## Background
University field stations and coastal survey teams map reservoirs, harbours and near-shore seabed from small boats. They need a torpedo-shaped autonomous underwater vehicle that two people can carry and that swims long survey lines unattended. Hovering is not needed. The maker is a small-series marine equipment firm. It has machining, sheet-metal, welding, printing and electronics shops, and suppliers for castings, mouldings, extrusions, springs, rubber and coatings.

## Goals
- Work at 100 m depth, IP68, from -2 to 40 °C.
- Run 12 hours at 3 knots on an average of 100 W, from a 48 V supply.
- Reach 5 knots, with the propeller at no more than 2,000 rpm.
- Stay within 10° of upright at cruise, so that the seabed instrument keeps its view.
- Come up unaided after a computer or power failure. The means for this must be harmless on deck.
- At the surface, fix its position by satellite, report by radio and be visible at night. It must be locatable with its main supply dead.

## Constraints
- 50 kg class. It must be ballastable for sea and fresh water.
- Stows within 2.2 m long, 450 mm wide and 550 mm high.
- Hoisted level on a two-leg sling, with the ring 0.8 m above the lifting points.
- Charging and data transfer with the hull closed.
- It carries the buyers' standard instruments:
  - Doppler log looking down: head 88 mm across and 12 mm thick, body 55.8 mm across and 120 mm long.
  - Heading unit: 64 × 84 × 66 mm.
  - Acoustic modem: electronics 52 × 84 × 48 mm; transducer with a 74 mm flange, 50 mm long, in open water.
- 12 vehicles a year.
- Build cost, without the buyers' instruments, at most €35,000.

## Design

## What 100 m and 12 hours ask for

- **Pressure:** 1,025 × 9.81 × 100 = 1.0 MPa.
- **Energy:** 100 W × 12 h = 1,200 Wh. Two 48 V, 14 Ah packs hold 1,344 Wh. One would last 6.7 h.
- **Drag:** a 200 mm hull has 0.0314 m² of frontal area. With an assumed drag coefficient of 0.25, fittings included, drag is 10 N at 3 knots and 27 N at 5. At 50% propulsive efficiency that takes 30 W and 137 W.
- **Hoisting:** 47 kg weighs 461 N. The aft lifting point takes two thirds, or 920 N with a factor of 3 for a boat's snatch.

## Skin, steering and release

| Choice | Taken | Rejected, and why |
|---|---|---|
| Buoyancy | The pressure hull is the skin | A 160 mm tube in a flooded skin displaces 22.4 litres over the 1,112 mm middle body, against 34.9. Foam would have to replace 12.5 litres. |
| Middle body | Three sections | One tube saves two rings and eight O-rings, but all equipment must come out to reach any of it. |
| Steering | Two linked fin pairs, one servo each | Four servos could also control roll, but double the actuators. Cost decides. |
| Shaft | Two lip seals | A magnetic coupling has no rubbing seal, but adds a pressure can and two magnet rotors sized for 2.4 N m. Cost decides again. |
| Ascent | Weight on a permanent magnet with a release coil | An electromagnet draws power all day and drops its weight at every reset. |

## A wall thicker than the pressure needs

The tubes are 200 mm across with a 5 mm wall. Hoop stress is 1.0 × 97.5 / 5 = 20 MPa. For the 418 mm battery tube, 2.42E(t/D)^2.5 / [0.92(L/D - 0.07)] gives buckling at about 9 MPa. A thinner wall would hold, but the vehicle must weigh what it displaces, so the metal saved would return as ballast.

The front cap's 14 mm web sees 1.24 × 1.0 × (65/14)² = 27 MPa, which its port holes can double; 6061-T6 yields near 240 MPa.

Each hull joint has a locating register, then two 3.53 mm O-rings in 2.8 mm glands, a 21% squeeze. Depth pushes the joints shut. M5 screws on the wet side, eight a joint and six at the last, hold them on deck. A key pin fixes the angle before the O-rings enter, and opposed slots let a blade draw the joint apart.

## Keeping upright without roll control

The packs lie in a bent tray hung between its rails, 4 mm from the thin wall. Movable weights sit on a keel rail. The centre of mass is estimated at 12.6 mm below the centre of buoyancy, so the greatest righting moment is 47 × 9.81 × 0.0126 = 5.8 N m. Cruise torque is 30 W / 126 rad/s = 0.24 N m, which heels the hull about 2°. It also lists an estimated 2° at rest.

## Two fin axes through one station

Both pairs turn at station 1669, measured in millimetres from the nose. Their yokes are cranked opposite ways to pass each other. Parallel cranks and links drive them 1:1 over ±25°, with stops at 30°.

| | Needed at 5 knots | Available |
|---|---|---|
| Fin pair | 2 × 33 N × 14.5 mm = 0.96 N m | Servo 2.1 N m rated, 3.3 peak |
| Fin's outer bearing | 33 × 86 / 15 = 189 N | about 840 N static for a 6800 |
| Fin shaft, 10 mm | 33 × 71 / 98 = 24 MPa | 316 yields near 200 MPa |
| Propeller | 137 W / 209 rad/s = 0.65 N m | Motor 1.27 N m rated; coupling 4 N m |
| Drive pin, 3 mm | 300 N at 2.4 N m peak: 42 MPa | 316 yields near 115 MPa in shear |

The 33 N assumes a lift coefficient of 1. The 160 mm propeller has 110 mm pitch. At 2,000 rpm that is 3.7 m/s without slip, which leaves 30% slip at 5 knots. Two 6001 bearings guide the shaft; the forward one carries the propeller's thrust and the 79 N that depth adds.

## Coming home dead

The 1 kg weight hangs in the flooded nose. The magnet holds it with about 300 N against a 45 N spring. The spring ejects it through a guide at any heel. A timer with its own cell and depth switch fires the coil after a minute without the controller's signal below 3 m. On deck a locking pin lies under the weight; it must be drawn before a dive, or the weight cannot leave. It needs a warning flag, which isn't in the model yet.

The mast carries a combined satellite and radio antenna and the strobe. A separate beacon has its own cell.

## Twelve a year: no tooling

| Pieces | Material | Process and what it asks |
|---|---|---|
| Tubes, rings, cones, front cap | 6061-T6, hard anodised | Turned, then ports milled and drilled; round sections with local flats |
| Nose, fins, mast, propeller, weight guide | PA12 | Powder printed; bosses and curved faces in one piece |
| Trays, shelf, straps | 5052-H32 | Laser cut, some bent |
| Frames, servo plate | 6061-T6 | Laser cut, drilled |
| Rails | 6061-T6 | Sawn bar, drilled |
| Fin and propeller shafts | 316 | Turned, journals ground |
| Drop weight | 430 | Turned and left uncoated, so no coat separates it from the magnet |
| Nose float | PVC foam | Turned and painted |
| Links | phosphor bronze | Laser cut, reamed |
| Lead guide, chassis supports | acetal | Laser cut |

Moulds for the nose or fins could not be recovered over 12 sets a year. Motor, driver, servos, packs, computer, seals, bearings, connectors, magnet and timer are bought.

## Opening it without tearing a wire

Each joint between equipment sections has one keyed connector. Loom hoops let the joint open 200 mm before its plug is parted. The motor lead pays out 150 mm through a guide. Charging and Ethernet use a wet connector behind a window in the nose.

Build the drive and fin cartridges on the bench, then the tail and three equipment chassis. Assemble the hull from the front cap aft, mating each plug with its joint open. Draw a vacuum through the vent to check the seals. Fit keel, nose, fins and propeller last, then trim in a tank. The keel rail must come off before either end of the battery tube is opened.

## Check against the brief

| Target | Verdict |
|---|---|
| 100 m, IP68 | To be tested; the shell stresses above are low |
| -2 to 40 °C | To be tested |
| 12 h at 100 W, 48 V | To be tested: 12% spare at nominal capacity, which cold cells may use up; larger packs are then needed |
| 3 and 5 knots | To be tested; the motor has about twice the estimated torque |
| 2,000 rpm limit | Met by the drive's speed setting; the motor itself is rated to 3,000 |
| Within 10° of upright | To be tested; about 4° estimated, 6° with the ballast off for fresh water |
| Unaided ascent | To be tested; the dropped weight gives 8.4 N of lift, which about 0.8 litre of leakage cancels |
| Harmless on deck | Met with the deck pin fitted: 6 mm steel against 55 N from weight and spring |
| Surface contact and location | To be tested, with a keel weight off |
| 50 kg class | Met: 47 kg, or 23.5 kg for each of two people |
| Sea and fresh water | To be tested; the change to fresh water means opening the hull |
| Stowage | Met: 1,935 × 376 × 457 mm, within 2,200 × 450 × 550 |
| Level hoist | To be tested; the lug's neck sees 46 MPa of 316's 200 |
| Charging and data, hull closed | Met: 2 A fills 28 Ah in 14 h; Ethernet shares the connector |
| Buyers' instruments | Met: log in an 89 mm pocket and 56 mm bore, transducer on a 76 mm pedestal, both in open water; the rest on a 226 × 132 mm tray |
| 12 a year | Met by processes without dedicated tooling |
| €35,000 | Not costed; two servos, lip seals and untooled parts serve it, but a priced parts list is due before release |

Buoyancy is the tightest margin. An estimated 46 litres displaces 47.2 kg of sea water, only 0.2 kg above the vehicle's mass. The mast needs about a quarter litre to stand clear, so a keel weight must come off, at some cost in righting moment. Fresh water needs all four off and an inner trim weight out, which leaves about 4.4 N m.

The fins pivot behind their centre of lift, so they do not trail if a servo loses power; for that the blades must move aft by over 14.5 mm. The hull also masks the modem from above; the buyer must say whether the boat needs that path. Both points are open.

design.py (build123d, millimetres) builds the pieces and their assembly, and ends with product, the parts list, where each made piece names the folder of its shop programs. Its other words: bodies: what moves as one, the first standing still; joins: how the copies of a body hold; joints: a tree, each at 0 in the pose drawn; loose: taken away before the rest moves; loops: pins that close a linkage; cables: drawn only; order: each copy with the way it comes from, and how far; show: about six seconds of the product at work; yearly: how many are made in a year; spec: the ratings, loads, sizes and flows of such a product; drives: what moves each axis; balances: it walks, flies, swims or balances. Part 1 of 4:

FILE: design.py
"""Torpedo-shaped autonomous underwater vehicle of the 50 kg class, rated to 100 m.

Hull frame: X to starboard, Y up, Z aft. A station is a distance aft of the nose tip.
"""
from dataclasses import dataclass
from math import atan, cos, degrees, pi, radians, sin, sqrt, tan

from build123d import *


# ---------------------------------------------------------------- Hull
HULL_R = 100
WALL = 5
NOSE_L = 375
CAP_BAND, RING_BAND = 8, 12
PAYLOAD_L, BATTERY_L, CONTROL_L = 436, 418, 234
TAIL_L, FIN_RING_L, END_L = 143, 74, 174
TAPER = 12.5  # half angle of the tail
TIP_R = 21
SHOULDER_R = 300  # blend from the parallel body into the taper

S_PAYLOAD = NOSE_L + CAP_BAND
S_RING = S_PAYLOAD + PAYLOAD_L
S_BATTERY = S_RING + RING_BAND
S_LUG_RING = S_BATTERY + BATTERY_L
S_CONTROL = S_LUG_RING + RING_BAND
S_TAIL = S_CONTROL + CONTROL_L
S_FIN_RING = S_TAIL + TAIL_L
S_END = S_FIN_RING + FIN_RING_L
S_TIP = S_END + END_L

# Hull joints: a register that carries the screws, then a smaller bore with two O-rings
HULL_SEAL_R, TAIL_SEAL_R, END_SEAL_R = 93, 70, 48
SPIGOT_L, REGISTER_L, REGISTER_STEP, LEAD_IN = 35, 15, 1, 2.75
REGISTER_PLAY, SEAL_PLAY = 0.1, 0.05  # a side
SPIGOT_WALL = 14
CORD, GROOVE_W, GROOVE_DEEP = 3.53, 4.7, 2.8  # ISO 3601 static piston groove
GROOVES_AT = (19, 26)
SCREW_ROW, JOINT_SCREWS = 9, 8
HULL_HEAD_R, TAIL_HEAD_R, END_HEAD_R = 99.7, 76.7, 57  # tops of the countersunk heads
# A pin in each spigot enters its notch before the O-rings bite, so a joint shuts one way only
KEY_D, KEY_L, KEY_PROUD, KEY_AT, KEY_PLAY, KEY_ANGLE, END_KEY_ANGLE = 4, 10, 3.5, 11, 0.3, 270, 240
# An 18 mm blade, twisted in each of two opposed slots, draws a joint 15 mm apart, and both O-rings are then free
PRY_W, PRY_DEEP, PRY_ANGLE, TAIL_PRY_ANGLE, END_PRY_ANGLE, NOTCH_R = 20, 3, 0, 135, 120, 1.5
LAND_L = 50  # thickened tube ends
RING_BORE_R = HULL_SEAL_R - SPIGOT_WALL

# ---------------------------------------------------------------- Nose
NOSE_AXIS = 379  # long half axis of the ellipse
SKIRT_R, SKIRT_L, SKIRT_PLAY = 95, 24, 0.3
S_CAP = NOSE_L - SKIRT_L
NOSE_ROOM = 335  # long half axis of the inside
CAP_WEB, CAP_RECESS_R = 14, 65
S_SKIRT_SCREWS, SKIRT_HEAD_R = 362, 99.6
# The vehicle is hoisted level on a two-leg sling: the eye takes a third of its weight, the lifting lug the rest
S_EYE, EYE_SEAT = S_SKIRT_SCREWS, 94.3
EYE_THREAD, EYE_SHANK, EYE_COLLAR_D, EYE_COLLAR_T, EYE_D, EYE_HOLE_D = 8, 13, 20, 6, 36, 20  # DIN 580 M8
EYE_SPOT_D = EYE_COLLAR_D + 1
PORT_CIRCLE_R, PORT_ANGLES, DEPTH_PORT_ANGLE, CAP_ANODE_Y = 50, (30, 70, 110, 150), 0, 12
SERVICE_ANGLE, SERVICE_THREAD, SERVICE_STEM, SERVICE_H = 180, 12, 22, 32  # socket for charging and Ethernet, reached with the nose on
SERVICE_PLUG_D, SERVICE_PLUG_L, SERVICE_PLUG_END_R, SERVICE_WINDOW_D = 22, 16, 94, 58  # its plug ends just under the skin, with room for fingers all round
SONAR_D, SONAR_SEAT, SONAR_FLANGE_D, SONAR_SCREW_R = 30, 30, 54, 22
S_BALLAST, BALLAST_L, BALLAST_BORE, BALLAST_SCREW_R = 50, 40, 44, 35
FLOAT_FROM, FLOAT_TO, FLOAT_BORE, FLOAT_PLAY, FLOAT_WASHER_T = S_BALLAST + BALLAST_L, 193, 40, 0.5, 1.2
FLOAT_L, SLEEVE_D, SLEEVE_WALL = FLOAT_TO - FLOAT_FROM, 8, 1
SHELF_Y, SHELF_L, SHELF_W, SHELF_T, SHELF_FLANGE = -13, 116, 90, 3, 45
SHELF_SCREWS_X, SHELF_SCREWS_Y = (-38, 38), (-31, -48)
S_TRANSDUCER, TRANSDUCER_SEAT, TRANSDUCER_D, TRANSDUCER_L = 228, 102, 50, 50  # it stands in open water, lower than the hull, the float and the keel
TRANSDUCER_FLANGE_D, TRANSDUCER_FLANGE_T, TRANSDUCER_SCREW_R, TRANSDUCER_PORT_D = 74, 5, 30, 20
PEDESTAL_D, PEDESTAL_FOOT_D, PEDESTAL_H = 76, 84, 28
S_WEIGHT, MAGNET_D, MAGNET_L = 305, 50, 30
WEIGHT_D, WEIGHT_L, WEIGHT_RECESS = 60, 48, 3
GUIDE_BORE, GUIDE_WALL, GUIDE_END_R, GUIDE_SCREW_R, GUIDE_PORT_D = WEIGHT_D + 2, 3, 92, 36.5, 14
EJECTOR_D, EJECTOR_WIRE, EJECTOR_COILS, EJECTOR_FREE, EJECTOR_L = 58, 2.8, 4, 83, MAGNET_L - WEIGHT_RECESS  # 45 N as fitted
DECK_PIN_D, DECK_PIN_GRIP, DECK_PIN_PLAY, DECK_PIN_LUG_R = 6, 90, 0.4, 6.5  # it lies under the weight on deck, and is drawn before a dive
DECK_PIN_Y = SHELF_Y - SHELF_T - EJECTOR_L - WEIGHT_L - DECK_PIN_D / 2 - DECK_PIN_PLAY
S_TIMER, MAGNET_LEAD_AT, MAGNET_LEAD_HOLE_D = 256, 13, 6
S_PROBE, PROBE_ANGLE, PROBE_SEAT, PROBE_BOSS_T = 250, 205, 90.5, 13  # its cell stands in the stream, under the port bow
PROBE_D, PROBE_L, PROBE_FLANGE_D, PROBE_FLANGE_T, PROBE_SCREW_R, CELL_D, CELL_L = 22, 34, 40, 3, 16, 14, 22
TAPPING_D, TAPPING_L, TAPPING_PILOT = 2.9, 13, 2.3
FLOOD_HOLE_D, FLOOD_STATIONS, FLOOD_ANGLES = 12, (215, 250, 285, 320), (237, 303)
AIR_HOLE_D, AIR_STATIONS = 4, (78, 335)

# ---------------------------------------------------------------- Chassis
FRAME_R, FRAME_T, WINDOW_R, WINDOW_SILL = 92, 5, 74, -44
FRAME_SCREW_R, FRAME_SCREW_ANGLES = 85, (45, 135, 200, 340)
SUPPORT_R, SUPPORT_T = 92.6, 8
RAIL, RAIL_X, RAIL_Y, RAIL_END = 12, 50, -57, 24
PAYLOAD_RAIL_L, BATTERY_RAIL_L, CONTROL_RAIL_L = 230, 330, 150
TRAY_T, TRAY_W, TRAY_GAP = 3, 132, 2
TRAY_Y = RAIL_Y + RAIL / 2 + TRAY_T  # top face
BATTERY_RAIL_X, BATTERY_RAIL_Y = 71, -42  # the battery tray hangs between its rails, so the packs lie as low as the bore allows
TROUGH_Y, TROUGH_W, TROUGH_T, TROUGH_R = -66, 122, 2, 2
TROUGH_H = BATTERY_RAIL_Y + RAIL / 2 + TROUGH_T - TROUGH_Y  # from its floor to the top of its flanges
S_PAYLOAD_FRAME, S_BATTERY_FRAME, S_CONTROL_FRAME = (s + SPIGOT_L for s in (S_PAYLOAD, S_BATTERY, S_CONTROL))
S_PAYLOAD_RAIL, S_BATTERY_RAIL, S_CONTROL_RAIL = (s + FRAME_T for s in (S_PAYLOAD_FRAME, S_BATTERY_FRAME, S_CONTROL_FRAME))
KEEL_Y, KEEL_ROD_L, KEEL_HOLE_D = -71, 260, 8.5
GROMMET_D, GROMMET_BORE, GROMMET_LIP, GROMMET_BARB = 11, 4, 1.5, 0.6
TRIM_W, TRIM_TOP, TRIM_R, TRIM_T = 86, -57, 90, 15
S_TRIM, TRIM_WEIGHTS = 500, 3  # set once, to suit the payload, before the hull is closed
PACK_W, PACK_H, PACK_L, PACKS_AT = 120, 80, 150, (79, 233)
PACK_FOOT_D, PACK_FOOT_PITCH, MAT_T = 12, 110, 1.5
STRAP_T, STRAP_W, STRAP_R, STRAP_PITCH, STRAP_PLAY = 1.5, 20, 1.5, 90, 0.5
PAD_T, PAD_SQUEEZE, PAD_L = 6, 2, 110  # sponge rubber
CLIP_L, CLIP_W, CLIP_H, CLIP_X, CLIPPED_STRAPS = 15, 36, 12, -14, (1, 2)  # on top of the straps, away from their screws
BOARD_T, BOARD_POST = 1.6, 10
CONTROLLER, CONTROLLER_PITCH, BOW_CONTROLLER_AT = 80, 70, 48
POWER_W, POWER_L, POWER_PITCH_X, POWER_PITCH_Z = 116, 84, 82, 76
LEAK_W, LEAK_H, LEAK_PITCH, LEAK_Y = 40, 10, 32, -84
DECK_POST, DECK_W, DECK_L = 45, 140, 124
DOWEL_D, DOWEL_L, DOWEL_X = 3, 8, 18
S_LOG, LOG_BAND_L, LOG_SEAT = 718, 102, 89.5
LOG_BAND_R, LOG_BAND_RISE = 87.5, 4.5  # the band is bored above the axis, and is thick only under the log
LOG_D, LOG_L, LOG_HEAD_D, LOG_HEAD_T, LOG_SCREW_R, LOG_SCREW_ANGLES = 56, 120, 88, 12, 37, (60, 120, 240, 300)
SOCKET_Y, SOCKET_FLANGE, SOCKET_FLANGE_T, SOCKET_PITCH, SOCKET_HOLE_D = -48, 44, 3, 34, 34  # the tail's one connector
SOCKET_THREAD, SOCKET_L, SOCKET_BODY_D, SOCKET_BODY_L, SOCKET_PAD = 33, 14, 32, 18, 48
PLUG_D, PLUG_L, PLUG_GRIP, PLUG_OUTLET = 30, 42, 10, 23
TRAY_NOTCH_W, TRAY_NOTCH_L = 64, 31  # room for the back of the tail's socket and its wires
DRIVER_SOCKET_DOWN, DRIVER_SOCKET_L, DRIVER_SOCKET_W = 8, 4, 60
RING_SOCKET_Y, SOCKET_POST = 40, 30  # each ring has one connector of the same shell, with its plug at the ring's forward mouth
LOOM_D, LOOM_R, LOOM_ANGLE, LOOM_EYE_RIM, LOOM_EYE_GAP = 12, 62, 135, 4, 9
LIMBER_W, LIMBER_H = 14, 5  # lets water along the floor to the leak probe
BRAKE_Y, BRAKE_L, BRAKE_W, BRAKE_H, BRAKE_FOOT_T, BRAKE_LUG_X = -59, 50, 14, 15, 2.5, 36
BRAKE_PITCH_X, BRAKE_PITCH_Y = 39.7, 21.4  # the feet of the usual 50 W aluminium-housed resistor

# ---------------------------------------------------------------- Keel
# The weights are moved along the rail from outside, half a degree of trim a hole; all four come off for fresh water
KEEL_SEAT, KEEL_PAD_T, KEEL_W, KEEL_T = 97.5, 3, 24, 8
KEEL_STEPS, KEEL_STEPS_AHEAD = 20, 2  # pitches between the two rings, and ahead of the first
KEEL_PITCH = (S_LUG_RING - S_RING) / KEEL_STEPS
KEEL_WEIGHT_L, KEEL_WEIGHT_W, KEEL_WEIGHT_T, KEEL_WEIGHTS_AT = 64, 52, 12, (2, 5, 8, 11)  # the first hole of each

# ---------------------------------------------------------------- Fittings on the back
LUG_SEAT, LUG_W, LUG_BASE_T, LUG_SCREW_X = 96.5, 48, 7, 17
LUG_T, LUG_R, LUG_HOLE_D, LUG_H = 8, 16, 16, 25
S_MAST, FOOT_SEAT = 1326, 96.5
FOOT_W, FOOT_FORE, FOOT_AFT, FOOT_T, FOOT_CORNER = 50, 44, 34, 10, 16
FOOT_SCREW_X, FOOT_SCREWS_AT, MAST_SCREW_Z, LEAD_HOLE_D = 20, (-12, 14), 17, 8
FACE_RING_D, FOOT_RING_D, FACE_GROOVE_W, FACE_GROOVE_DEEP = 11, 15, 2.7, 1.5
MAST_PORT_D, MAST_PLUG_D, MAST_PLUG_L, MAST_PLUG_Y = 13, 6.5, 16, 68
MAST_PIGTAIL, MAST_STAGGER = 46, 25  # the leads are long and unequal, so their plugs pass the hull's port one after another, in view
MAST_BAND_R, MAST_BAND_FROM, MAST_BAND_TO = 87, 1307, 1348
MAST_CHORD, MAST_THICK, MAST_SWEEP, MAST_L, MAST_TOP_D = 60, 30, 30, 138, 42
HEAD_D, HEAD_L, HEAD_BORE, HEAD_DEEP, HEAD_SPIGOT = 44, 46, 34, 35, 6
MAST_LEADS = ((-1, 1.5), (1.6, 0), (-1, -1.5))  # the leads' places in the foot
ANTENNA_D, ANTENNA_L, ANTENNA_STEM = 10, 26, 8
STROBE_D, STROBE_HOLE, STROBE_WAY_W, STROBE_WAY_L = 32, 15, 3, 24
HOLDER_Z, HOLDER_W, HOLDER_L, HOLDER_H, HOLDER_SCREW_X = -37.5, 28, 11, 12, 7
BEACON_AT, BEACON_LEAN, BEACON_RAKE = (28, 15, -1), 40, 35  # from the holder's base
BEACON_D, BEACON_L, WHIP_D, WHIP_L = 24, 44, 3, 62
S_VENT, VENT_SEAT, VENT_SPOT_D = 1405, 99, 18
S_ANODE, ANODE_SEAT, ANODE_W, ANODE_L, ANODE_T, ANODE_SCREW_X = 1516, 96.5, 40, 20, 6, 12

# ---------------------------------------------------------------- Fins
S_FINS, FIN_TIP_R, FIN_RANGE = 1669, 188, 25
FIN_ANGLES = (0, 180, 90, 270)  # elevators, then rudders
FIN_ROOT_R, FIN_ROOT_NOSE, FIN_ROOT_CHORD, FIN_ROOT_T = 55, -40, 90, 12.5
FIN_TIP_NOSE, FIN_TIP_CHORD, FIN_TIP_T, FIN_GAP = -31, 78, 9, 2
FORK_D, FORK_T, FORK_FROM, FORK_TO, FORK_SLOT, FORK_ROOT = 24, 12, 72, 102, 5, 82
FORK_SCREW_R, FORK_SCREW_X = 93, 5.5
S_SPANNER, SPANNER_HOLE_D, SPANNER_HOLE_DEEP = 1665, 5, 5  # blind holes for a pin spanner, between the fins
# Cartridges and linkage
FIN_SHAFT_D, FIN_SHAFT_FROM, CROSS_SCREW_R = 10, 24, 30
FIN_STUB_D, FIN_STUB_PLAY, FIN_STUB_TO, FIN_JOURNAL_FROM = 9, 0.04, 40.6, 42  # the cross hole passes the seal without touching its lip
FIN_RING_BORE_R, FIN_RING_MOUTH_R = 50, 56
CARTRIDGE_SEAT, CARTRIDGE_D, CARTRIDGE_L = 63, 25, 24.5
FLANGE_D, FLANGE_T, FLANGE_SCREW_R, SEAL_PLATE_T = 42, 5, 17, 2.5
FLANGE_SCREW_ANGLES = (70, 110, 250, 290)  # beside the fork's flats, where a driver passes it
FIN_SEAL_D, FIN_SEAL_W = 16, 4
FIN_BEARING_D, FIN_BEARING_W, FIN_BEARING_AT, SPACER_L = 19, 5, -2, 10  # 6800
FIN_CLIP_AT = FIN_BEARING_AT - 2 * FIN_BEARING_W - SPACER_L
SMALL_GROOVE_W, SMALL_GROOVE_DEEP, CARTRIDGE_GROOVE_AT = 2.7, 1.6, -3.4  # for 2 mm cord
YOKE_OUT, YOKE_IN, YOKE_T, YOKE_BACK, YOKE_CRANK, YOKE_BRIDGE = 37, 25, 16, 9, 18, 8
YOKE_BOSS_D, YOKE_END_PLAY, SPACER_BORE = 12.6, 0.2, 16
YOKE_END = CARTRIDGE_SEAT + FIN_CLIP_AT - YOKE_END_PLAY  # its bosses bear on the inner rings
LEVER, LEVER_END_R, ARM_T = 26, 5, 8
CRANK_T, CRANK_HUB_R, LINK_T, PIN_D, PIN_SHOULDER = 4, 14.5, 4, 4, 5
HORN_AT = PIN_SHOULDER - YOKE_IN
SERVO_W, SERVO_H, SERVO_FORE, SERVO_AFT = 33.5, 44, 45, 13.5
HORN_D, HORN_T, HORN_SCREW_R = 26, 2.5, 11
SERVO_SCREWS_DOWN, SERVO_SCREWS_FORE = (10, 34), (4, 36)
PLATE_R, PLATE_T, PLATE_SCREW_R = 68, 5, 62
S_PLATE = S_FIN_RING - SPIGOT_L - PLATE_T
POST_LEG, POST_T, POST_L, POST_SCREW_REACH = 45, 8, 62, 44.5
STOP_ANGLE, STOP_W, STOP_L = 30, 28, 8  # one way the crank meets the servo plate, the other way the link's crosspiece does
STOP_TRAVEL = round(LEVER * sin(radians(STOP_ANGLE)))
S_SERVO = S_PLATE - STOP_TRAVEL - LEVER_END_R
LINK_L = S_FINS - S_SERVO
TAIL_POST, CABLE_WINDOW_AT, CABLE_WINDOW_D = 70, (19, 19), 30
LEAD_POST_AT, LEAD_GUIDE_AT, LEAD_GUIDE_BORE, LEAD_GUIDE_RIM, LEAD_GUIDE_GAP, LEAD_GUIDE_T = (39, 20), (23, 25), 13, 3, 6, 3
TAIL_LOOM_D, LOOM_CLIP_REACH, LOOM_CLIP_W, LOOM_CLIP_T = 10, 12.5, 8, 1.2
TAIL_LEAK_Y = -38

# ---------------------------------------------------------------- Propeller drive
S_MOTOR, MOTOR_D, MOTOR_L, MOTOR_PILOT_D, MOTOR_SCREW_R, MOTOR_SHAFT_L = 1782, 60, 80, 32, 25, 24
MOTOR_SOCKET, MOTOR_PLUG, MOTOR_PLUG_ANGLE, MOTOR_PLUG_END_R = (14, 12, 5), (28, 18, 10), 45, 11  # the plug lies flat on the motor's back, and passes the fin ring with it
MOTOR_PLUG_PITCH_X, MOTOR_PLUG_PITCH_Y = 21, 11
DRIVE_FLANGE_D, DRIVE_FLANGE_T, DRIVE_SCREW_R = 77, 8, 34.5
LANTERN_D, LANTERN_L, DRIVE_NOSE_D, DRIVE_GROOVES_AT = 42, 54, 36, (76, 84)
SHAFT_D, SHAFT_FROM, SHAFT_COLLAR_D = 10, 26, 16  # places count from the motor's face
JOURNAL_D, HUB_SEAT_D, TRACK_TO, HUB_SEAT_FROM = 12, 8, 102.5, 105.5  # the bearings clear the seals' track, and the seals clear the pin hole
BEARING_D, BEARING_W, BEARINGS_AT = 28, 8, (52, 76)  # 6001
DRAIN_D, DRAIN_AT, DRAIN_ANGLE = 3, 5, 250  # leads what passes the seals to the tail's leak probe
COUPLING_D, COUPLING_L, COUPLING_AT, COUPLING_SCREW_AT = 25, 30, 10, (4, 26)
SHAFT_SEAL_D, SHAFT_SEAL_W, SHAFT_SEALS = 18, 6, 2  # in tandem, with grease between them
RETAINER_T, RETAINER_SCREW_R = 3, 13
DRIVE_L = S_TIP - S_MOTOR - RETAINER_T
S_PROPELLER, HUB_L, HUB_FRONT_D, HUB_BACK_D, SPINNER_L = S_TIP + 2, 32, 36, 33, 15
SHAFT_TO = S_PROPELLER + HUB_L - S_MOTOR
STUD_D, STUD_L, STUD_THREAD, DRIVE_PIN_D, DRIVE_PIN_L, DRIVE_PIN_AT = 5, 14, 11, 3, 22, 5  # the pin's place counts from the hub's front
BLADES, PITCH, BLADE_ANGLE = 3, 110, 170
BLADE_ROWS = ((10, 28, 6.5, 15), (25, 36, 5.2, 14), (40, 37, 4.2, 12), (55, 32, 3.2, 10), (68, 24, 2.4, 8.5), (76, 15, 1.9, 8), (80, 7, 1.5, 8))  # radius, chord, thickness, place on the hub

# ---------------------------------------------------------------- Metric screws
INSERT_D, INSERT_L = 6, 10  # M5, melted in
PITCHES = {2.5: 0.45, 3: 0.5, 4: 0.7, 5: 0.8, 6: 1, 8: 1.25, 10: 1.5, 12: 1.75, 33: 1.5}
CLEARANCE = {2.5: 2.9, 3: 3.4, 4: 4.5, 5: 5.5, 6: 6.6, 8: 9}
CAP_HEAD = {2.5: 4.5, 3: 5.5, 4: 7, 5: 8.5, 6: 10}
SUNK_HEAD = 2.24  # times the thread, ISO 10642
ON_BASE = (Align.CENTER, Align.CENTER, Align.MIN)
HANGING = (Align.CENTER, Align.CENTER, Align.MAX)
X, Y, Z = Vector(1, 0, 0), Vector(0, 1, 0), Vector(0, 0, 1)


# ================================================================ Places and features
def facing(point, out, across=None):
    """A place at point whose z is out."""
    return Plane(point, x_dir=across or (X if abs(Vector(out).normalized().Z) > 0.99 else Z), z_dir=out).location


def polar(r, angle, z=0):
    return Vector(r * cos(radians(angle)), r * sin(radians(angle)), z)


def spaced(count, first=0):
    return [first + k * 360 / count for k in range(count)]


def radial(z, r, angle):
    """A place on the hull's skin: z outward, x aft."""
    return facing(polar(r, angle, z), polar(1, angle))


def circle_of(r, angles, z, out=Z):
    return [facing(polar(r, a, z), out) for a in angles]


def tail_r(station):
    return TIP_R + (S_TIP - station) * tan(radians(TAPER))


def joint_row(z, r, count=JOINT_SCREWS):
    return [radial(z, r, a) for a in spaced(count, 180 / count)]


@dataclass
class Holes:
    """Like holes, each running down its place's z. depth is that of the full diameter."""
    places: list
    d: float
    depth: float
    tap: float = 0
    thread: float = 0
    sink: float = 0
    reamed: bool = False

    def cut(self):
        r = self.d / 2
        mouth = [(self.sink / 2, 0), (r, r - self.sink / 2)] if self.sink else [(r, 0)]
        if self.tap:
            mouth = [(self.tap / 2, 0), (self.tap / 2, -self.thread), (r, -self.thread)]
        corners = [(0, 0), *mouth, (r, -self.depth), (0, -self.depth - 0.6 * r)]
        drill = Solid.revolve(Face(Wire.make_polygon([(x, 0, z) for x, z in corners])), 360, Axis.Z)
        with Locations(*self.places):
            add(drill, mode=Mode.SUBTRACT)

    def threads(self):
        return [{"male": False, "d": self.tap, "pitch": PITCHES[self.tap], "from": p.position, "to": (p * Pos(0, 0, -self.thread)).position} for p in self.places]


def tapped(places, size, thread):
    return Holes(places, round(size - PITCHES[size], 2), thread + 2 * PITCHES[size], size, thread)


def tapped_through(places, size, wall):
    return tapped(places, size, wall + 2 * PITCHES[size])


def clear(places, size, wall):
    return Holes(places, CLEARANCE[size], wall + 1)


def sunk(places, size, wall, below=0):
    """For countersunk heads whose tops lie this far below the places."""
    return Holes(places, CLEARANCE[size], wall + 1, sink=SUNK_HEAD * size + 2 * below)


def reamed(places, d, wall):
    return Holes(places, d, wall + 2, reamed=True)


def grid(x, y, along, across, z=0):
    return [Pos(x + dx / 2, y + dy / 2, z) for dx in sorted({-along, along}) for dy in sorted({-across, across})]


def diagonal(along, across):
    return [Pos(side * along / 2, side * across / 2) for side in (-1, 1)]


@dataclass
class Unit:
    """A bought, boxed unit: where it stands on its tray, its size, and the tapped holes in its base."""
    at: tuple
    size: tuple
    pitch: tuple
    screw: float

    @property
    def screws(self):
        return grid(*self.at, *self.pitch)

    @property
    def holes(self):
        return tapped([p * Rot(180, 0, 0) for p in grid(0, 0, *self.pitch)], self.screw, 7)


def drill(*patterns):
    for holes in patterns:
        holes.cut()


def half_section(*corners):
    """The section of a turned piece: corners (r, z), or (r, z, c) with a chamfer c, or a radius -c."""
    with BuildSketch(Plane.XZ) as section:
        Polygon(*[c[:2] for c in corners], align=None)
        for r, z, size in (c for c in corners if len(c) == 3):
            corner = section.vertices().sort_by_distance((r, z, 0))[0]
            chamfer(corner, size) if size > 0 else fillet(corner, -size)
    return section.sketch


def band(r0, r1, z0, z1):
    return half_section((r0, z0), (r1, z0), (r1, z1), (r0, z1))


def groove(r0, r1, z0, width):
    revolve(band(r0, r1, z0, z0 + width), Axis.Z, mode=Mode.SUBTRACT)


def spigot(shoulder, way, seal_r):
    """Corners of a hull spigot, from its shoulder to its tip."""
    register, land = seal_r + REGISTER_STEP - REGISTER_PLAY, seal_r - SEAL_PLAY
    steps = [(register, 0), (register, REGISTER_L - 1.5), (land, REGISTER_L - 0.5), (land, SPIGOT_L - 2), (land - 0.75, SPIGOT_L)]
    return [(r, shoulder + way * z) for r, z in steps]


def socket(mouth, way, seal_r):
    """Corners of a hull socket, from its mouth inward, with a 20 degree lead-in for the O-rings."""
    register = seal_r + REGISTER_STEP
    return [(register, mouth, 0.5), (register, mouth + way * REGISTER_L), (seal_r, mouth + way * (REGISTER_L + LEAD_IN))]


def groove_middles(shoulder, way):
    return [shoulder + way * (z + GROOVE_W / 2) for z in GROOVES_AT]


def seal_grooves(shoulder, way, seal_r):
    for z in groove_middles(shoulder, way):
        groove(seal_r - GROOVE_DEEP, seal_r + 1, z - GROOVE_W / 2, GROOVE_W)


def spigot_holes(shoulder, way, seal_r, count=JOINT_SCREWS):
    return tapped(joint_row(shoulder + way * SCREW_ROW, seal_r + REGISTER_STEP, count), 5, 9.6)


def socket_holes(mouth, way, seal_r, head_r, count=JOINT_SCREWS, below=0.3):
    return sunk(joint_row(mouth + way * SCREW_ROW, head_r + below, count), 5, head_r + below - seal_r, below)


def key_hole(shoulder, way, seal_r, angle=KEY_ANGLE):
    return Holes([radial(shoulder + way * KEY_AT, seal_r + REGISTER_STEP, angle)], KEY_D - 0.02, KEY_L - KEY_PROUD + 1, reamed=True)


def notches(pry_angle=PRY_ANGLE, key_angle=KEY_ANGLE):
    """Angle, width and depth of the two pry slots and the key's notch in a socket's mouth."""
    return [*[(a, PRY_W, PRY_DEEP) for a in spaced(2, pry_angle)], (key_angle, KEY_D + KEY_PLAY, KEY_AT + KEY_D / 2 + 0.5)]


def notch(mouth, seal_r, slots):
    for angle, width, depth in slots:
        with BuildSketch() as slot:
            RectangleRounded(2 * depth, width, NOTCH_R)
        extrude(radial(mouth, seal_r - 2, angle) * slot.sketch, 20, mode=Mode.SUBTRACT)


def foil(nose, chord, thickness, edge=1.0):
    """A symmetric NACA four-digit section along x, with a blunt trailing edge."""
    def half(t):
        return 5 * thickness * (0.2969 * sqrt(t) - 0.126 * t - 0.3516 * t**2 + 0.2843 * t**3 - 0.1036 * t**4) + edge / 2 * t
    along = [(1 - cos(k * pi / 10)) / 2 for k in range(1, 11)]
    upper = [(nose + t * chord, half(t)) for t in along]
    with BuildSketch() as section:
        with BuildLine():
            Spline(*upper[::-1], (nose, 0), *[(x, -y) for x, y in upper])
            Line((nose + chord, -edge / 2), upper[-1])
        make_face()
    return section.sketch


# ================================================================ Nose
def half_ellipse(r, length, z):
    with BuildSketch(Plane.XZ) as section:
        with Locations((0, z)):
            Ellipse(r, length)
            Rectangle(r, length, align=(Align.MIN, Align.MAX), mode=Mode.INTERSECT)
    return section.sketch


SKIRT_ANGLES = spaced(JOINT_SCREWS, 180 / JOINT_SCREWS)
SONAR_SCREWS = circle_of(SONAR_SCREW_R, spaced(3, 90), SONAR_SEAT)
ROOM_R, S_ROOM = SKIRT_R + SKIRT_PLAY, S_CAP - 2
BALLAST_SCREWS = circle_of(BALLAST_SCREW_R, spaced(3, 30), 0)
FLOAT_SCREWS = circle_of(BALLAST_SCREW_R, spaced(2), 0)
BALLAST_HOLES = [sunk([Pos(0, 0, BALLAST_L) * p for p in BALLAST_SCREWS], 5, BALLAST_L, 0.2), tapped([Pos(0, 0, BALLAST_L) * p for p in FLOAT_SCREWS], 5, 10)]
FLOAT_HOLES = Holes([Pos(0, 0, FLOAT_L) * p for p in FLOAT_SCREWS], SLEEVE_D + 0.5, FLOAT_L + 1)

PROBE_PLACE = radial(S_PROBE, PROBE_SEAT, PROBE_ANGLE)
PROBE_SCREWS = circle_of(PROBE_SCREW_R, spaced(2), 0)
TRANSDUCER_PLACE = radial(S_TRANSDUCER, TRANSDUCER_SEAT, 270)
TRANSDUCER_SCREWS = circle_of(TRANSDUCER_SCREW_R, spaced(4, 45), 0)
DECK_PIN_PLACE = facing((DECK_PIN_GRIP / 2, DECK_PIN_Y, S_WEIGHT), X)


def room_r(station):
    return ROOM_R * sqrt(1 - ((S_ROOM - station) / NOSE_ROOM) ** 2)


def make_nose_fairing():
    with BuildPart() as part:
        revolve(half_ellipse(HULL_R, NOSE_AXIS, NOSE_L), Axis.Z)
        with Locations(TRANSDUCER_PLACE):  # the transducer's pedestal
            Cone(PEDESTAL_FOOT_D / 2, PEDESTAL_D / 2, PEDESTAL_H, align=HANGING)
        with BuildSketch(Plane.YZ):  # a lug for the deck pin on each side of the weight
            SlotCenterPoint((DECK_PIN_Y + 2 * DECK_PIN_LUG_R, S_WEIGHT), (DECK_PIN_Y, S_WEIGHT), 2 * DECK_PIN_LUG_R)
        extrude(amount=DECK_PIN_GRIP / 2, both=True)
        with BuildPart(mode=Mode.SUBTRACT):
            revolve(half_ellipse(ROOM_R, NOSE_ROOM, S_ROOM), Axis.Z)
            revolve(band(0, ROOM_R, S_ROOM, NOSE_L), Axis.Z)
            split(bisect_by=Plane.XY.offset(S_BALLAST))
            revolve(band(0, SONAR_FLANGE_D / 2 + 0.5, SONAR_SEAT, S_BALLAST), Axis.Z)
        with Locations(PROBE_PLACE):  # seat for the water probe
            Cylinder(PROBE_FLANGE_D / 2 + 2.5, PROBE_BOSS_T, align=HANGING)
            Cylinder(PROBE_FLANGE_D / 2 + 0.5, 10, align=ON_BASE, mode=Mode.SUBTRACT)
        Cylinder(SONAR_D / 2 + 0.3, 3 * SONAR_SEAT, mode=Mode.SUBTRACT)  # sonar window
        with Locations(radial(S_WEIGHT, HULL_R + DECK_PIN_LUG_R, 270)):
            Cylinder(GUIDE_BORE / 2 + GUIDE_WALL + 1, 40, align=HANGING, mode=Mode.SUBTRACT)
        with BuildSketch(Plane(radial(S_EYE, HULL_R + 1, 90))):
            SlotCenterPoint((10, 0), (-3, 0), EYE_SPOT_D + 1)
        extrude(amount=-10, mode=Mode.SUBTRACT)
        drill(Holes([radial(s, HULL_R, a) for s in FLOOD_STATIONS for a in FLOOD_ANGLES], FLOOD_HOLE_D, 20),
              Holes([radial(s, HULL_R, 90) for s in AIR_STATIONS], AIR_HOLE_D, 50),
              Holes([radial(S_CAP - SERVICE_H, HULL_R, SERVICE_ANGLE)], SERVICE_WINDOW_D, 14),
              Holes([TRANSDUCER_PLACE], TRANSDUCER_PORT_D, PEDESTAL_H), Holes([TRANSDUCER_PLACE * p for p in TRANSDUCER_SCREWS], INSERT_D, INSERT_L + 0.5),
              Holes([DECK_PIN_PLACE], DECK_PIN_D + DECK_PIN_PLAY, DECK_PIN_GRIP),
              Holes([PROBE_PLACE], PROBE_D + 0.6, PROBE_BOSS_T + 1), Holes([PROBE_PLACE * p for p in PROBE_SCREWS], TAPPING_PILOT, PROBE_BOSS_T + 1),
              sunk([radial(S_SKIRT_SCREWS, HULL_R, a) for a in SKIRT_ANGLES], 4, WALL, HULL_R - SKIRT_HEAD_R),
              Holes(SONAR_SCREWS, TAPPING_PILOT, 10), Holes([Pos(0, 0, S_BALLAST) * p for p in BALLAST_SCREWS], INSERT_D, INSERT_L + 1))
    return part.part


def make_nose_weight():  # balances the tail's drives
    with BuildPart() as part:
        revolve(half_section((BALLAST_BORE / 2, 0, 1), (room_r(S_BALLAST) - 1, 0, 1), (room_r(S_BALLAST + BALLAST_L) - 1, BALLAST_L, 1), (BALLAST_BORE / 2, BALLAST_L, 1)), Axis.Z)
        drill(*BALLAST_HOLES)
    return part.part


def make_nose_float():
    def fit(s):
        return room_r(s) - FLOAT_PLAY, s - FLOAT_FROM
    with BuildPart() as part:
        with BuildSketch(Plane.XZ):
            with BuildLine():
                stations = [FLOAT_FROM + FLOAT_L * t for t in (0, 0.2, 0.4, 0.7, 1)]
                ThreePointArc(*[fit(s) for s in stations[:3]])
                ThreePointArc(*[fit(s) for s in stations[2:]])
                Polyline(fit(FLOAT_TO), (FLOAT_BORE / 2, FLOAT_L), (FLOAT_BORE / 2, 0), fit(FLOAT_FROM))
            make_face()
        revolve(axis=Axis.Z)
        drill(FLOAT_HOLES)
    return part.part


def make_float_sleeve():  # takes the screw's preload off the foam
    return washer(SLEEVE_D - 2 * SLEEVE_WALL, SLEEVE_D, FLOAT_L)


SHELF_SCREWS = [facing((x, y, 0), -Z) for x in SHELF_SCREWS_X for y in SHELF_SCREWS_Y]
CAP_SHOULDER = SKIRT_L + CAP_BAND
CAP_L = CAP_SHOULDER + SPIGOT_L
EYE_HOLE = tapped([radial(S_EYE - S_CAP, EYE_SEAT, 90)], EYE_THREAD, EYE_SHANK + 2)
ANODE_SCREWS = [Pos(0, y) for y in (-ANODE_SCREW_X, ANODE_SCREW_X)]
CAP_ANODE = facing((0, CAP_ANODE_Y, 0), -Z, Y)
SERVICE_PORT, = circle_of(PORT_CIRCLE_R, [SERVICE_ANGLE], 0, -Z)
CAP_KEY = key_hole(CAP_SHOULDER, 1, HULL_SEAL_R)
CAP_HOLES = [spigot_holes(CAP_SHOULDER, 1, HULL_SEAL_R), CAP_KEY,
             Holes([SERVICE_PORT], SERVICE_THREAD + 0.2, CAP_WEB + 1), tapped([CAP_ANODE * p for p in ANODE_SCREWS], 4, 7.5),
             tapped([radial(S_SKIRT_SCREWS - S_CAP, SKIRT_R, a) for a in SKIRT_ANGLES], 4, 9),
             tapped(circle_of(FRAME_SCREW_R, FRAME_SCREW_ANGLES, CAP_L), 4, 9),
             tapped_through(circle_of(PORT_CIRCLE_R, (*PORT_ANGLES, DEPTH_PORT_ANGLE), 0, -Z), 10, CAP_WEB),  # M10 penetrator ports
             tapped(SHELF_SCREWS, 5, 8.4)]


def make_front_cap():
    with BuildPart() as part:
        revolve(half_section((0, 0), (SKIRT_R, 0, 1.5), (SKIRT_R, SKIRT_L), (HULL_R, SKIRT_L, 0.4), (HULL_R, CAP_SHOULDER, 0.4),
                             *spigot(CAP_SHOULDER, 1, HULL_SEAL_R), (RING_BORE_R, CAP_L, 1), (RING_BORE_R, CAP_SHOULDER - 4),
                             (CAP_RECESS_R, CAP_WEB), (0, CAP_WEB)), Axis.Z)
        seal_grooves(CAP_SHOULDER, 1, HULL_SEAL_R)
        with Locations(*EYE_HOLE.places):
            Cylinder(EYE_SPOT_D / 2, 10, align=ON_BASE, mode=Mode.SUBTRACT)
        drill(EYE_HOLE, *CAP_HOLES)
    return part.part


def on_shelf(x, station):
    return facing((x, SHELF_Y, station - S_CAP), Y)


TIMER = Unit((0, 0), (30, 58, 24), (0, 46), 4)
MAGNET_SCREW, TIMER_PLACE = on_shelf(0, S_WEIGHT), on_shelf(0, S_TIMER)
GUIDE_SCREWS = circle_of(GUIDE_SCREW_R, spaced(4, 45), 0)
SHELF_HOLES = [clear([TIMER_PLACE * p for p in TIMER.screws], 4, SHELF_T), clear([MAGNET_SCREW], 5, SHELF_T),
               clear([MAGNET_SCREW * p for p in GUIDE_SCREWS], 3, SHELF_T), Holes([on_shelf(0, S_WEIGHT - MAGNET_LEAD_AT)], MAGNET_LEAD_HOLE_D, SHELF_T + 1)]
SHELF_BEND_R, SHELF_CORNER = 4, 10


def make_sensor_shelf():
    with BuildPart() as part:
        with BuildSketch(Plane.YZ):
            with BuildLine():
                outer = FilletPolyline((SHELF_Y, -SHELF_L), (SHELF_Y, 0), (SHELF_Y - SHELF_FLANGE, 0), radius=SHELF_BEND_R + SHELF_T)
                inner = FilletPolyline((SHELF_Y - SHELF_T, -SHELF_L), (SHELF_Y - SHELF_T, -SHELF_T), (SHELF_Y - SHELF_FLANGE, -SHELF_T), radius=SHELF_BEND_R)
                Line(outer @ 0, inner @ 0)
                Line(outer @ 1, inner @ 1)
            make_face()
        extrude(amount=SHELF_W / 2, both=True)
        fillet(part.edges().filter_by(Axis.Y).group_by(Axis.Z)[0].filter_by(lambda e: abs(e.center().X) > 1), SHELF_CORNER)
        drill(*SHELF_HOLES, clear([p * Pos(0, 0, SHELF_T) for p in SHELF_SCREWS], 5, SHELF_T))
    return part.part


def make_weight_guide():  # leads the drop weight out through the skin at any pitch or heel
    outside, seat, axis = GUIDE_BORE / 2 + GUIDE_WALL, EJECTOR_D / 2 + 0.3, SHELF_T - SHELF_Y
    with BuildPart() as part:
        revolve(half_section((seat, 0), (outside, 0), (outside, -GUIDE_END_R), (GUIDE_BORE / 2, -GUIDE_END_R), (GUIDE_BORE / 2, -2 * EJECTOR_WIRE), (seat, -2 * EJECTOR_WIRE, 1)), Axis.Z)
        with Locations(*GUIDE_SCREWS):
            Cylinder(4, TAPPING_L + 2, align=HANGING)
        with Locations(facing((0, 0, axis), X)):
            Cylinder(GUIDE_END_R, 4 * outside, mode=Mode.INTERSECT)
        drill(Holes(GUIDE_SCREWS, TAPPING_PILOT, TAPPING_L - 1),
              Holes([radial(-EJECTOR_L / 2 - 2, outside + 1, a) for a in spaced(4)], GUIDE_PORT_D, 2 * GUIDE_WALL))  # water follows the weight in through these
    return part.part


def make_ejector_spring():
    return washer(EJECTOR_D - 2 * EJECTOR_WIRE, EJECTOR_D, EJECTOR_L)


def make_drop_weight():  # a permanent magnet holds it with the power off
    # Ferritic stainless steel, left bare, so no coat lies between it and the poles: some 300 N of hold, less the spring, is 26 times its weight
    with BuildPart() as part:
        revolve(half_section((0, 0), (WEIGHT_D / 2, 0, -4), (WEIGHT_D / 2, WEIGHT_L, 1), (MAGNET_D / 2 + 0.5, WEIGHT_L, 1),
                             (MAGNET_D / 2 + 0.5, WEIGHT_L - WEIGHT_RECESS), (0, WEIGHT_L - WEIGHT_RECESS)), Axis.Z)
    return part.part


# ================================================================ Pressure hull
def tube(length, *inside):
    """A hull tube's section, with a socket at each end."""
    return half_section((HULL_R, length, 0.4), (HULL_R, 0, 0.4), *socket(0, 1, HULL_SEAL_R), *inside, *socket(length, -1, HULL_SEAL_R)[::-1])


def thin_wall(start, end, ramp=6):
    return [(HULL_SEAL_R, start), (HULL_R - WALL, start + ramp), (HULL_R - WALL, end - ramp), (HULL_SEAL_R, end)]


def thick_wall(r, start, end):
    return [(HULL_SEAL_R, start), (r, start, 1), (r, end, 1), (HULL_SEAL_R, end)]


def notch_tube(length):
    for mouth in (0, length):
        notch(mouth, HULL_SEAL_R, notches())


def tube_holes(length):
    return [socket_holes(0, 1, HULL_SEAL_R, HULL_HEAD_R), socket_holes(length, -1, HULL_SEAL_R, HULL_HEAD_R)]


LOG_PORT = radial(S_LOG - S_PAYLOAD, LOG_SEAT, 270)
LOG_SCREWS = circle_of(LOG_SCREW_R, LOG_SCREW_ANGLES, 0)
LOG_HOLES = tapped([LOG_PORT * p for p in LOG_SCREWS], 4, 7.5)
LOG_POCKET_D = LOG_HEAD_D + 1
LOG_BAND_FROM, LOG_BAND_TURNED_R = S_LOG - S_PAYLOAD - LOG_BAND_L / 2, LOG_BAND_R - LOG_BAND_RISE - 1


def payload_tube_blank():
    with BuildPart() as part:
        revolve(tube(PAYLOAD_L, *thin_wall(LAND_L, LOG_BAND_FROM - 20), *thick_wall(LOG_BAND_TURNED_R, LOG_BAND_FROM, LOG_BAND_FROM + LOG_BAND_L)), Axis.Z)
    return part.part


def make_payload_tube():
    with BuildPart() as part:
        add(payload_tube_blank())
        with Locations((0, LOG_BAND_RISE, LOG_BAND_FROM - 1)):
            Cylinder(LOG_BAND_R, LOG_BAND_L + 2, align=ON_BASE, mode=Mode.SUBTRACT)
        notch_tube(PAYLOAD_L)
        with Locations(LOG_PORT):  # Doppler log port
            Cylinder(LOG_POCKET_D / 2, 20, align=ON_BASE, mode=Mode.SUBTRACT)
            Cylinder(LOG_D / 2, 30, align=HANGING, mode=Mode.SUBTRACT)
        drill(LOG_HOLES, *tube_holes(PAYLOAD_L))
    return part.part


def make_battery_tube():
    with BuildPart() as part:
        revolve(tube(BATTERY_L, *thin_wall(LAND_L, BATTERY_L - LAND_L)), Axis.Z)
        notch_tube(BATTERY_L)
        drill(*tube_holes(BATTERY_L))
    return part.part


FOOT_PLACE = radial(S_MAST - S_CONTROL, FOOT_SEAT, 90)
FOOT_SCREWS = [Pos(x, y) for x in FOOT_SCREWS_AT for y in (-FOOT_SCREW_X, FOOT_SCREW_X)]
VENT_PLACE = radial(S_VENT - S_CONTROL, VENT_SEAT, 90)
MAST_SEAT_HOLES = [tapped([FOOT_PLACE * p for p in FOOT_SCREWS], 4, 7.5), Holes([FOOT_PLACE], MAST_PORT_D, 12),
                   Holes([VENT_PLACE], 10.2, WALL)]  # M10 penetrator port


def seat(place, fore, aft):
    """A flat milled right across the hull."""
    with Locations(place * Pos((aft - fore) / 2, 0)):
        Box(fore + aft, HULL_R, 10, align=ON_BASE, mode=Mode.SUBTRACT)


def make_control_tube():
    with BuildPart() as part:
        revolve(tube(CONTROL_L, *thick_wall(MAST_BAND_R, MAST_BAND_FROM - S_CONTROL, MAST_BAND_TO - S_CONTROL),
                     *thin_wall(MAST_BAND_TO - S_CONTROL + 14, CONTROL_L - LAND_L + 10)), Axis.Z)
        seat(FOOT_PLACE, FOOT_FORE + 1, FOOT_AFT + 1)
        with Locations(VENT_PLACE):
            Cylinder(VENT_SPOT_D / 2, 5, align=ON_BASE, mode=Mode.SUBTRACT)
        notch_tube(CONTROL_L)
        drill(*MAST_SEAT_HOLES, *tube_holes(CONTROL_L))
    return part.part


RING_KEYS = [key_hole(0, -1, HULL_SEAL_R), key_hole(RING_BAND, 1, HULL_SEAL_R)]

RING_HOLES = [spigot_holes(0, -1, HULL_SEAL_R), spigot_holes(RING_BAND, 1, HULL_SEAL_R), *RING_KEYS,
              tapped(circle_of(FRAME_SCREW_R, FRAME_SCREW_ANGLES, RING_BAND + SPIGOT_L), 4, 9)]
LUG_PLACE = radial(RING_BAND / 2, LUG_SEAT, 90)
LUG_SCREWS = [Pos(0, y) for y in (-LUG_SCREW_X, LUG_SCREW_X)]
LUG_HOLES = tapped([LUG_PLACE * p for p in LUG_SCREWS], 6, 11)
KEEL_PLACE = radial(RING_BAND / 2, KEEL_SEAT, 270)
KEEL_HOLE = tapped([KEEL_PLACE], 6, 11)


FORE_RELIEF = [(RING_BORE_R, -14), (86, -18), (86, -SPIGOT_L, 0.5)]  # a forward spigot carries no frame, and is bored out ahead of its screws


def make_joint_ring():
    with BuildPart() as part:
        revolve(half_section(*FORE_RELIEF, *spigot(0, -1, HULL_SEAL_R)[::-1], (HULL_R, 0, 0.4), (HULL_R, RING_BAND, 0.4),
                             *spigot(RING_BAND, 1, HULL_SEAL_R), (RING_BORE_R, RING_BAND + SPIGOT_L, 1)), Axis.Z)
        seal_grooves(0, -1, HULL_SEAL_R)
        seal_grooves(RING_BAND, 1, HULL_SEAL_R)
        seat(KEEL_PLACE, RING_BAND, RING_BAND)
        drill(KEEL_HOLE, *RING_HOLES)
    return part.part


def make_lug_ring():
    with BuildPart() as part:
        add(make_joint_ring())
        seat(LUG_PLACE, RING_BAND, RING_BAND)
        drill(LUG_HOLES)
    return part.part


# The anodes' seats and the joints' countersinks and threads are masked, and stay bare under the coats. The joint screws, set in zinc paste,
# then bond each section to the next and to the anodes at both ends of the hull (under 1 ohm)
ANODE_PLACES = [radial(S_ANODE - S_TAIL, ANODE_SEAT, a) for a in (90, 270)]
ANODE_HOLES = [tapped([place * p for p in ANODE_SCREWS], 4, 7.5) for place in ANODE_PLACES]
TAIL_KEY, TAIL_NOTCHES = key_hole(0, -1, HULL_SEAL_R), notches(TAIL_PRY_ANGLE)
TAIL_CONE_HOLES = [spigot_holes(0, -1, HULL_SEAL_R), TAIL_KEY, socket_holes(TAIL_L, -1, TAIL_SEAL_R, TAIL_HEAD_R, below=3.5)]


def make_tail_cone():
    knuckle = S_TIP - S_TAIL - (HULL_R - TIP_R) / tan(radians(TAPER))
    hollow = [(TAIL_SEAL_R, TAIL_L - SPIGOT_L - 3, 1), (79, TAIL_L - SPIGOT_L - 3), (89, 60), (91, 45), (91, 38), (85, 30), (85, 10), (RING_BORE_R, -4)]
    with BuildPart() as part:
        revolve(half_section(*FORE_RELIEF, *spigot(0, -1, HULL_SEAL_R)[::-1], (HULL_R, 0, 0.4), (HULL_R, knuckle, -SHOULDER_R),
                             (tail_r(S_FIN_RING), TAIL_L), *socket(TAIL_L, -1, TAIL_SEAL_R), *hollow), Axis.Z)
        seal_grooves(0, -1, HULL_SEAL_R)
        for place in ANODE_PLACES:
            seat(place, ANODE_L / 2 + 0.5, ANODE_L / 2 + 0.5)
        notch(TAIL_L, TAIL_SEAL_R, TAIL_NOTCHES)
        drill(*ANODE_HOLES, *TAIL_CONE_HOLES)
    return part.part


END_SCREWS = 6
FIN_PORTS = [radial(S_FINS - S_FIN_RING, CARTRIDGE_SEAT, a) for a in FIN_ANGLES]
FLANGE_SCREWS = circle_of(FLANGE_SCREW_R, FLANGE_SCREW_ANGLES, 0)
FIN_PORT_HOLES = [tapped([port * p for p in FLANGE_SCREWS], 3, 7.5) for port in FIN_PORTS]
PLATE_SCREW_ANGLES = spaced(4, 45)
LEAK_SCREWS = [Pos(x, 0) for x in (-LEAK_PITCH / 2, LEAK_PITCH / 2)]
TAIL_LEAK_PLACE = Pos(0, TAIL_LEAK_Y, FIN_RING_L + SPIGOT_L)
FIN_RING_KEYS = [key_hole(0, -1, TAIL_SEAL_R), key_hole(FIN_RING_L, 1, END_SEAL_R, END_KEY_ANGLE)]
SPANNER_HOLES = Holes([radial(S_SPANNER - S_FIN_RING, tail_r(S_SPANNER), a) * Rot(0, TAPER, 0) for a in spaced(4, 45)], SPANNER_HOLE_D, SPANNER_HOLE_DEEP)
FIN_RING_HOLES = [spigot_holes(0, -1, TAIL_SEAL_R), spigot_holes(FIN_RING_L, 1, END_SEAL_R, END_SCREWS), *FIN_RING_KEYS, SPANNER_HOLES,
                  tapped([TAIL_LEAK_PLACE * p for p in LEAK_SCREWS], 3, 6),
                  tapped(circle_of(PLATE_SCREW_R, PLATE_SCREW_ANGLES, -SPIGOT_L, -Z), 4, 9)]
PORT_POCKET_D, PORT_CHAMFER = FLANGE_D + 0.5, 0.8


def make_fin_ring():
    throat = END_SEAL_R - SPIGOT_WALL
    with BuildPart() as part:
        revolve(half_section((FIN_RING_MOUTH_R, -SPIGOT_L, 1), *spigot(0, -1, TAIL_SEAL_R)[::-1], (tail_r(S_FIN_RING), 0), (tail_r(S_END), FIN_RING_L),
                             *spigot(FIN_RING_L, 1, END_SEAL_R), (throat, FIN_RING_L + SPIGOT_L, 1), (throat, 70), (FIN_RING_BORE_R, 59),
                             (FIN_RING_BORE_R, 16), (FIN_RING_MOUTH_R, 7)), Axis.Z)
        seal_grooves(0, -1, TAIL_SEAL_R)
        seal_grooves(FIN_RING_L, 1, END_SEAL_R)
        with Locations(*FIN_PORTS):
            Cylinder(PORT_POCKET_D / 2, 15, align=ON_BASE, mode=Mode.SUBTRACT)
        drill(Holes(FIN_PORTS, CARTRIDGE_D, 20, sink=CARTRIDGE_D + 2 * PORT_CHAMFER), *FIN_PORT_HOLES, *FIN_RING_HOLES)
    return part.part


DRIVE_SEAT = S_MOTOR + DRIVE_FLANGE_T - S_END
DRIVE_SCREW_ANGLES = spaced(4)
END_NOTCHES = notches(END_PRY_ANGLE, END_KEY_ANGLE)
END_CONE_HOLES = [socket_holes(0, 1, END_SEAL_R, END_HEAD_R, END_SCREWS, below=3), tapped(circle_of(DRIVE_SCREW_R, DRIVE_SCREW_ANGLES, DRIVE_SEAT, -Z), 3, 9)]


def make_end_cone():
    flange, heads, lantern, nose = DRIVE_FLANGE_D / 2 + 0.5, MOTOR_SCREW_R + 5, LANTERN_D / 2 + 2, DRIVE_NOSE_D / 2
    with BuildPart() as part:
        revolve(half_section((TIP_R, END_L), (tail_r(S_END), 0), *socket(0, 1, END_SEAL_R), (END_SEAL_R, SPIGOT_L + 1), (45, SPIGOT_L + 4),
                             (flange, DRIVE_SEAT - 10), (flange, DRIVE_SEAT), (heads, DRIVE_SEAT, 0.5), (heads, DRIVE_SEAT + 7),
                             (lantern, DRIVE_SEAT + 30), (lantern, END_L - 48), (nose, END_L - 34), (nose, END_L, 0.3)), Axis.Z)
        notch(0, END_SEAL_R, END_NOTCHES)
        drill(*END_CONE_HOLES)
    return part.part


# ================================================================ Keel: x aft from the joint ring's middle, z down
KEEL_RAIL_SCREWS = [Pos(k * KEEL_PITCH, 0, KEEL_T) for k in (0, KEEL_STEPS)]
KEEL_RAIL_HOLES = [sunk(KEEL_RAIL_SCREWS, 6, KEEL_T, 0.2), tapped_through([Pos(k * KEEL_PITCH, 0, KEEL_T) for k in range(-KEEL_STEPS_AHEAD, KEEL_STEPS) if k], 5, KEEL_T)]
KEEL_WEIGHT_HOLES = sunk(grid(0, 0, KEEL_PITCH, 0, KEEL_WEIGHT_T), 5, KEEL_WEIGHT_T)
KEEL_PAD_HOLE = clear([Pos(0, 0, KEEL_PAD_T)], 6, KEEL_PAD_T)


def make_keel_rail():
    with BuildPart() as part:
        with BuildSketch():
            SlotCenterPoint(((KEEL_STEPS - KEEL_STEPS_AHEAD) * KEEL_PITCH / 2, 0), (KEEL_STEPS * KEEL_PITCH, 0), KEEL_W)
        extrude(amount=KEEL_T)
        drill(*KEEL_RAIL_HOLES)
    return part.part


def make_keel_pad():
    with BuildPart() as part:
        with BuildSketch():
            RectangleRounded(RING_BAND - 0.4, KEEL_W, 1)
        extrude(amount=KEEL_PAD_T)
        drill(KEEL_PAD_HOLE)
    return part.part


def make_keel_weight():
    with BuildPart() as part:
        with BuildSketch():
            RectangleRounded(KEEL_WEIGHT_L, KEEL_WEIGHT_W, 8)
        extrude(amount=KEEL_WEIGHT_T)
        drill(KEEL_WEIGHT_HOLES)
    return part.part


# ================================================================ Chassis
def frame_outline(r):
    with BuildSketch() as outline:
        Circle(r)
        with BuildSketch(mode=Mode.SUBTRACT) as window:
            Circle(WINDOW_R)
            split(bisect_by=Plane((0, WINDOW_SILL, 0), z_dir=Y))
            fillet(window.vertices().group_by(Axis.Y)[0], 6)
    return outline.sketch


RAILS_AT = [(RAIL_X, RAIL_Y), (BATTERY_RAIL_X, BATTERY_RAIL_Y), (RAIL_X, RAIL_Y)]  # payload, battery, control


def rail_ends(z, out, *chassis):
    return [facing((side * RAILS_AT[k][0], RAILS_AT[k][1], z), out) for k in chassis for side in (-1, 1)]


SOCKET_SCREWS = grid(0, 0, SOCKET_PITCH, SOCKET_PITCH)
RING_SOCKET_PLACE, BRAKE_PLACE = facing((0, RING_SOCKET_Y, 0), -Z), facing((0, BRAKE_Y, 0), -Z)
BRAKE_SCREWS = diagonal(BRAKE_PITCH_X, BRAKE_PITCH_Y)
FRAME_HOLES = [clear(circle_of(FRAME_SCREW_R, FRAME_SCREW_ANGLES, FRAME_T), 4, FRAME_T), sunk(rail_ends(0, -Z, 0, 1), 5, FRAME_T, 0.1),
               Holes([Pos(0, KEEL_Y, FRAME_T)], KEEL_HOLE_D, FRAME_T + 1), tapped_through([Pos(0, LEAK_Y, FRAME_T) * p for p in LEAK_SCREWS], 3, FRAME_T),
               Holes([RING_SOCKET_PLACE], SOCKET_HOLE_D, FRAME_T + 1), tapped_through([RING_SOCKET_PLACE * p for p in SOCKET_SCREWS] + [BRAKE_PLACE * p for p in BRAKE_SCREWS], 3, FRAME_T)]
SUPPORT_HOLES = [sunk(rail_ends(SUPPORT_T, Z, 0, 1), 5, SUPPORT_T, 0.1), Holes([Pos(0, KEEL_Y, SUPPORT_T)], KEEL_HOLE_D, SUPPORT_T + 1),
                 Holes(circle_of(FRAME_SCREW_R, FRAME_SCREW_ANGLES, SUPPORT_T), 8.5, SUPPORT_T + 1)]  # a long key reaches the frame's screws through these


def make_chassis_frame():
    with BuildPart() as part:
        with BuildSketch() as outline:
            add(frame_outline(FRAME_R))
            with Locations((0, RING_SOCKET_Y - SOCKET_PAD / 2)):  # a tongue carries the ring's socket; in the bow it guides the leads
                Rectangle(SOCKET_PAD, WINDOW_R - RING_SOCKET_Y + SOCKET_PAD / 2 + 1, align=(Align.CENTER, Align.MIN))
            fillet(outline.vertices().filter_by(lambda v: abs(abs(v.X) - SOCKET_PAD / 2) < 0.01), 4)
        extrude(amount=FRAME_T)
        drill(*FRAME_HOLES)
    return part.part


def make_chassis_support():
    eye = polar(LOOM_R, LOOM_ANGLE)
    with BuildPart() as part:
        with BuildSketch():
            add(frame_outline(SUPPORT_R))
            SlotCenterPoint(polar((LOOM_R + WINDOW_R) / 2, LOOM_ANGLE), eye, LOOM_D + 2 * LOOM_EYE_RIM)
            with Locations(Pos(eye) * Rot(0, 0, LOOM_ANGLE)):  # the loom snaps into this eye, which takes its pull when the joint is opened
                Circle(LOOM_D / 2, mode=Mode.SUBTRACT)
                Rectangle(LOOM_EYE_GAP, LOOM_D, align=(Align.CENTER, Align.MIN), mode=Mode.SUBTRACT)
            with Locations((0, -SUPPORT_R)):
                RectangleRounded(LIMBER_W, 2 * LIMBER_H, 2, mode=Mode.SUBTRACT)
        extrude(amount=SUPPORT_T)
        drill(*SUPPORT_HOLES)
    return part.part


STRAPS_AT = [z + side * STRAP_PITCH / 2 for z in PACKS_AT for side in (-1, 1)]


def rail_stops(length):
    """Where the tray is screwed down; the battery's straps share these screws."""
    return STRAPS_AT if length == BATTERY_RAIL_L else (RAIL_END, length - RAIL_END)
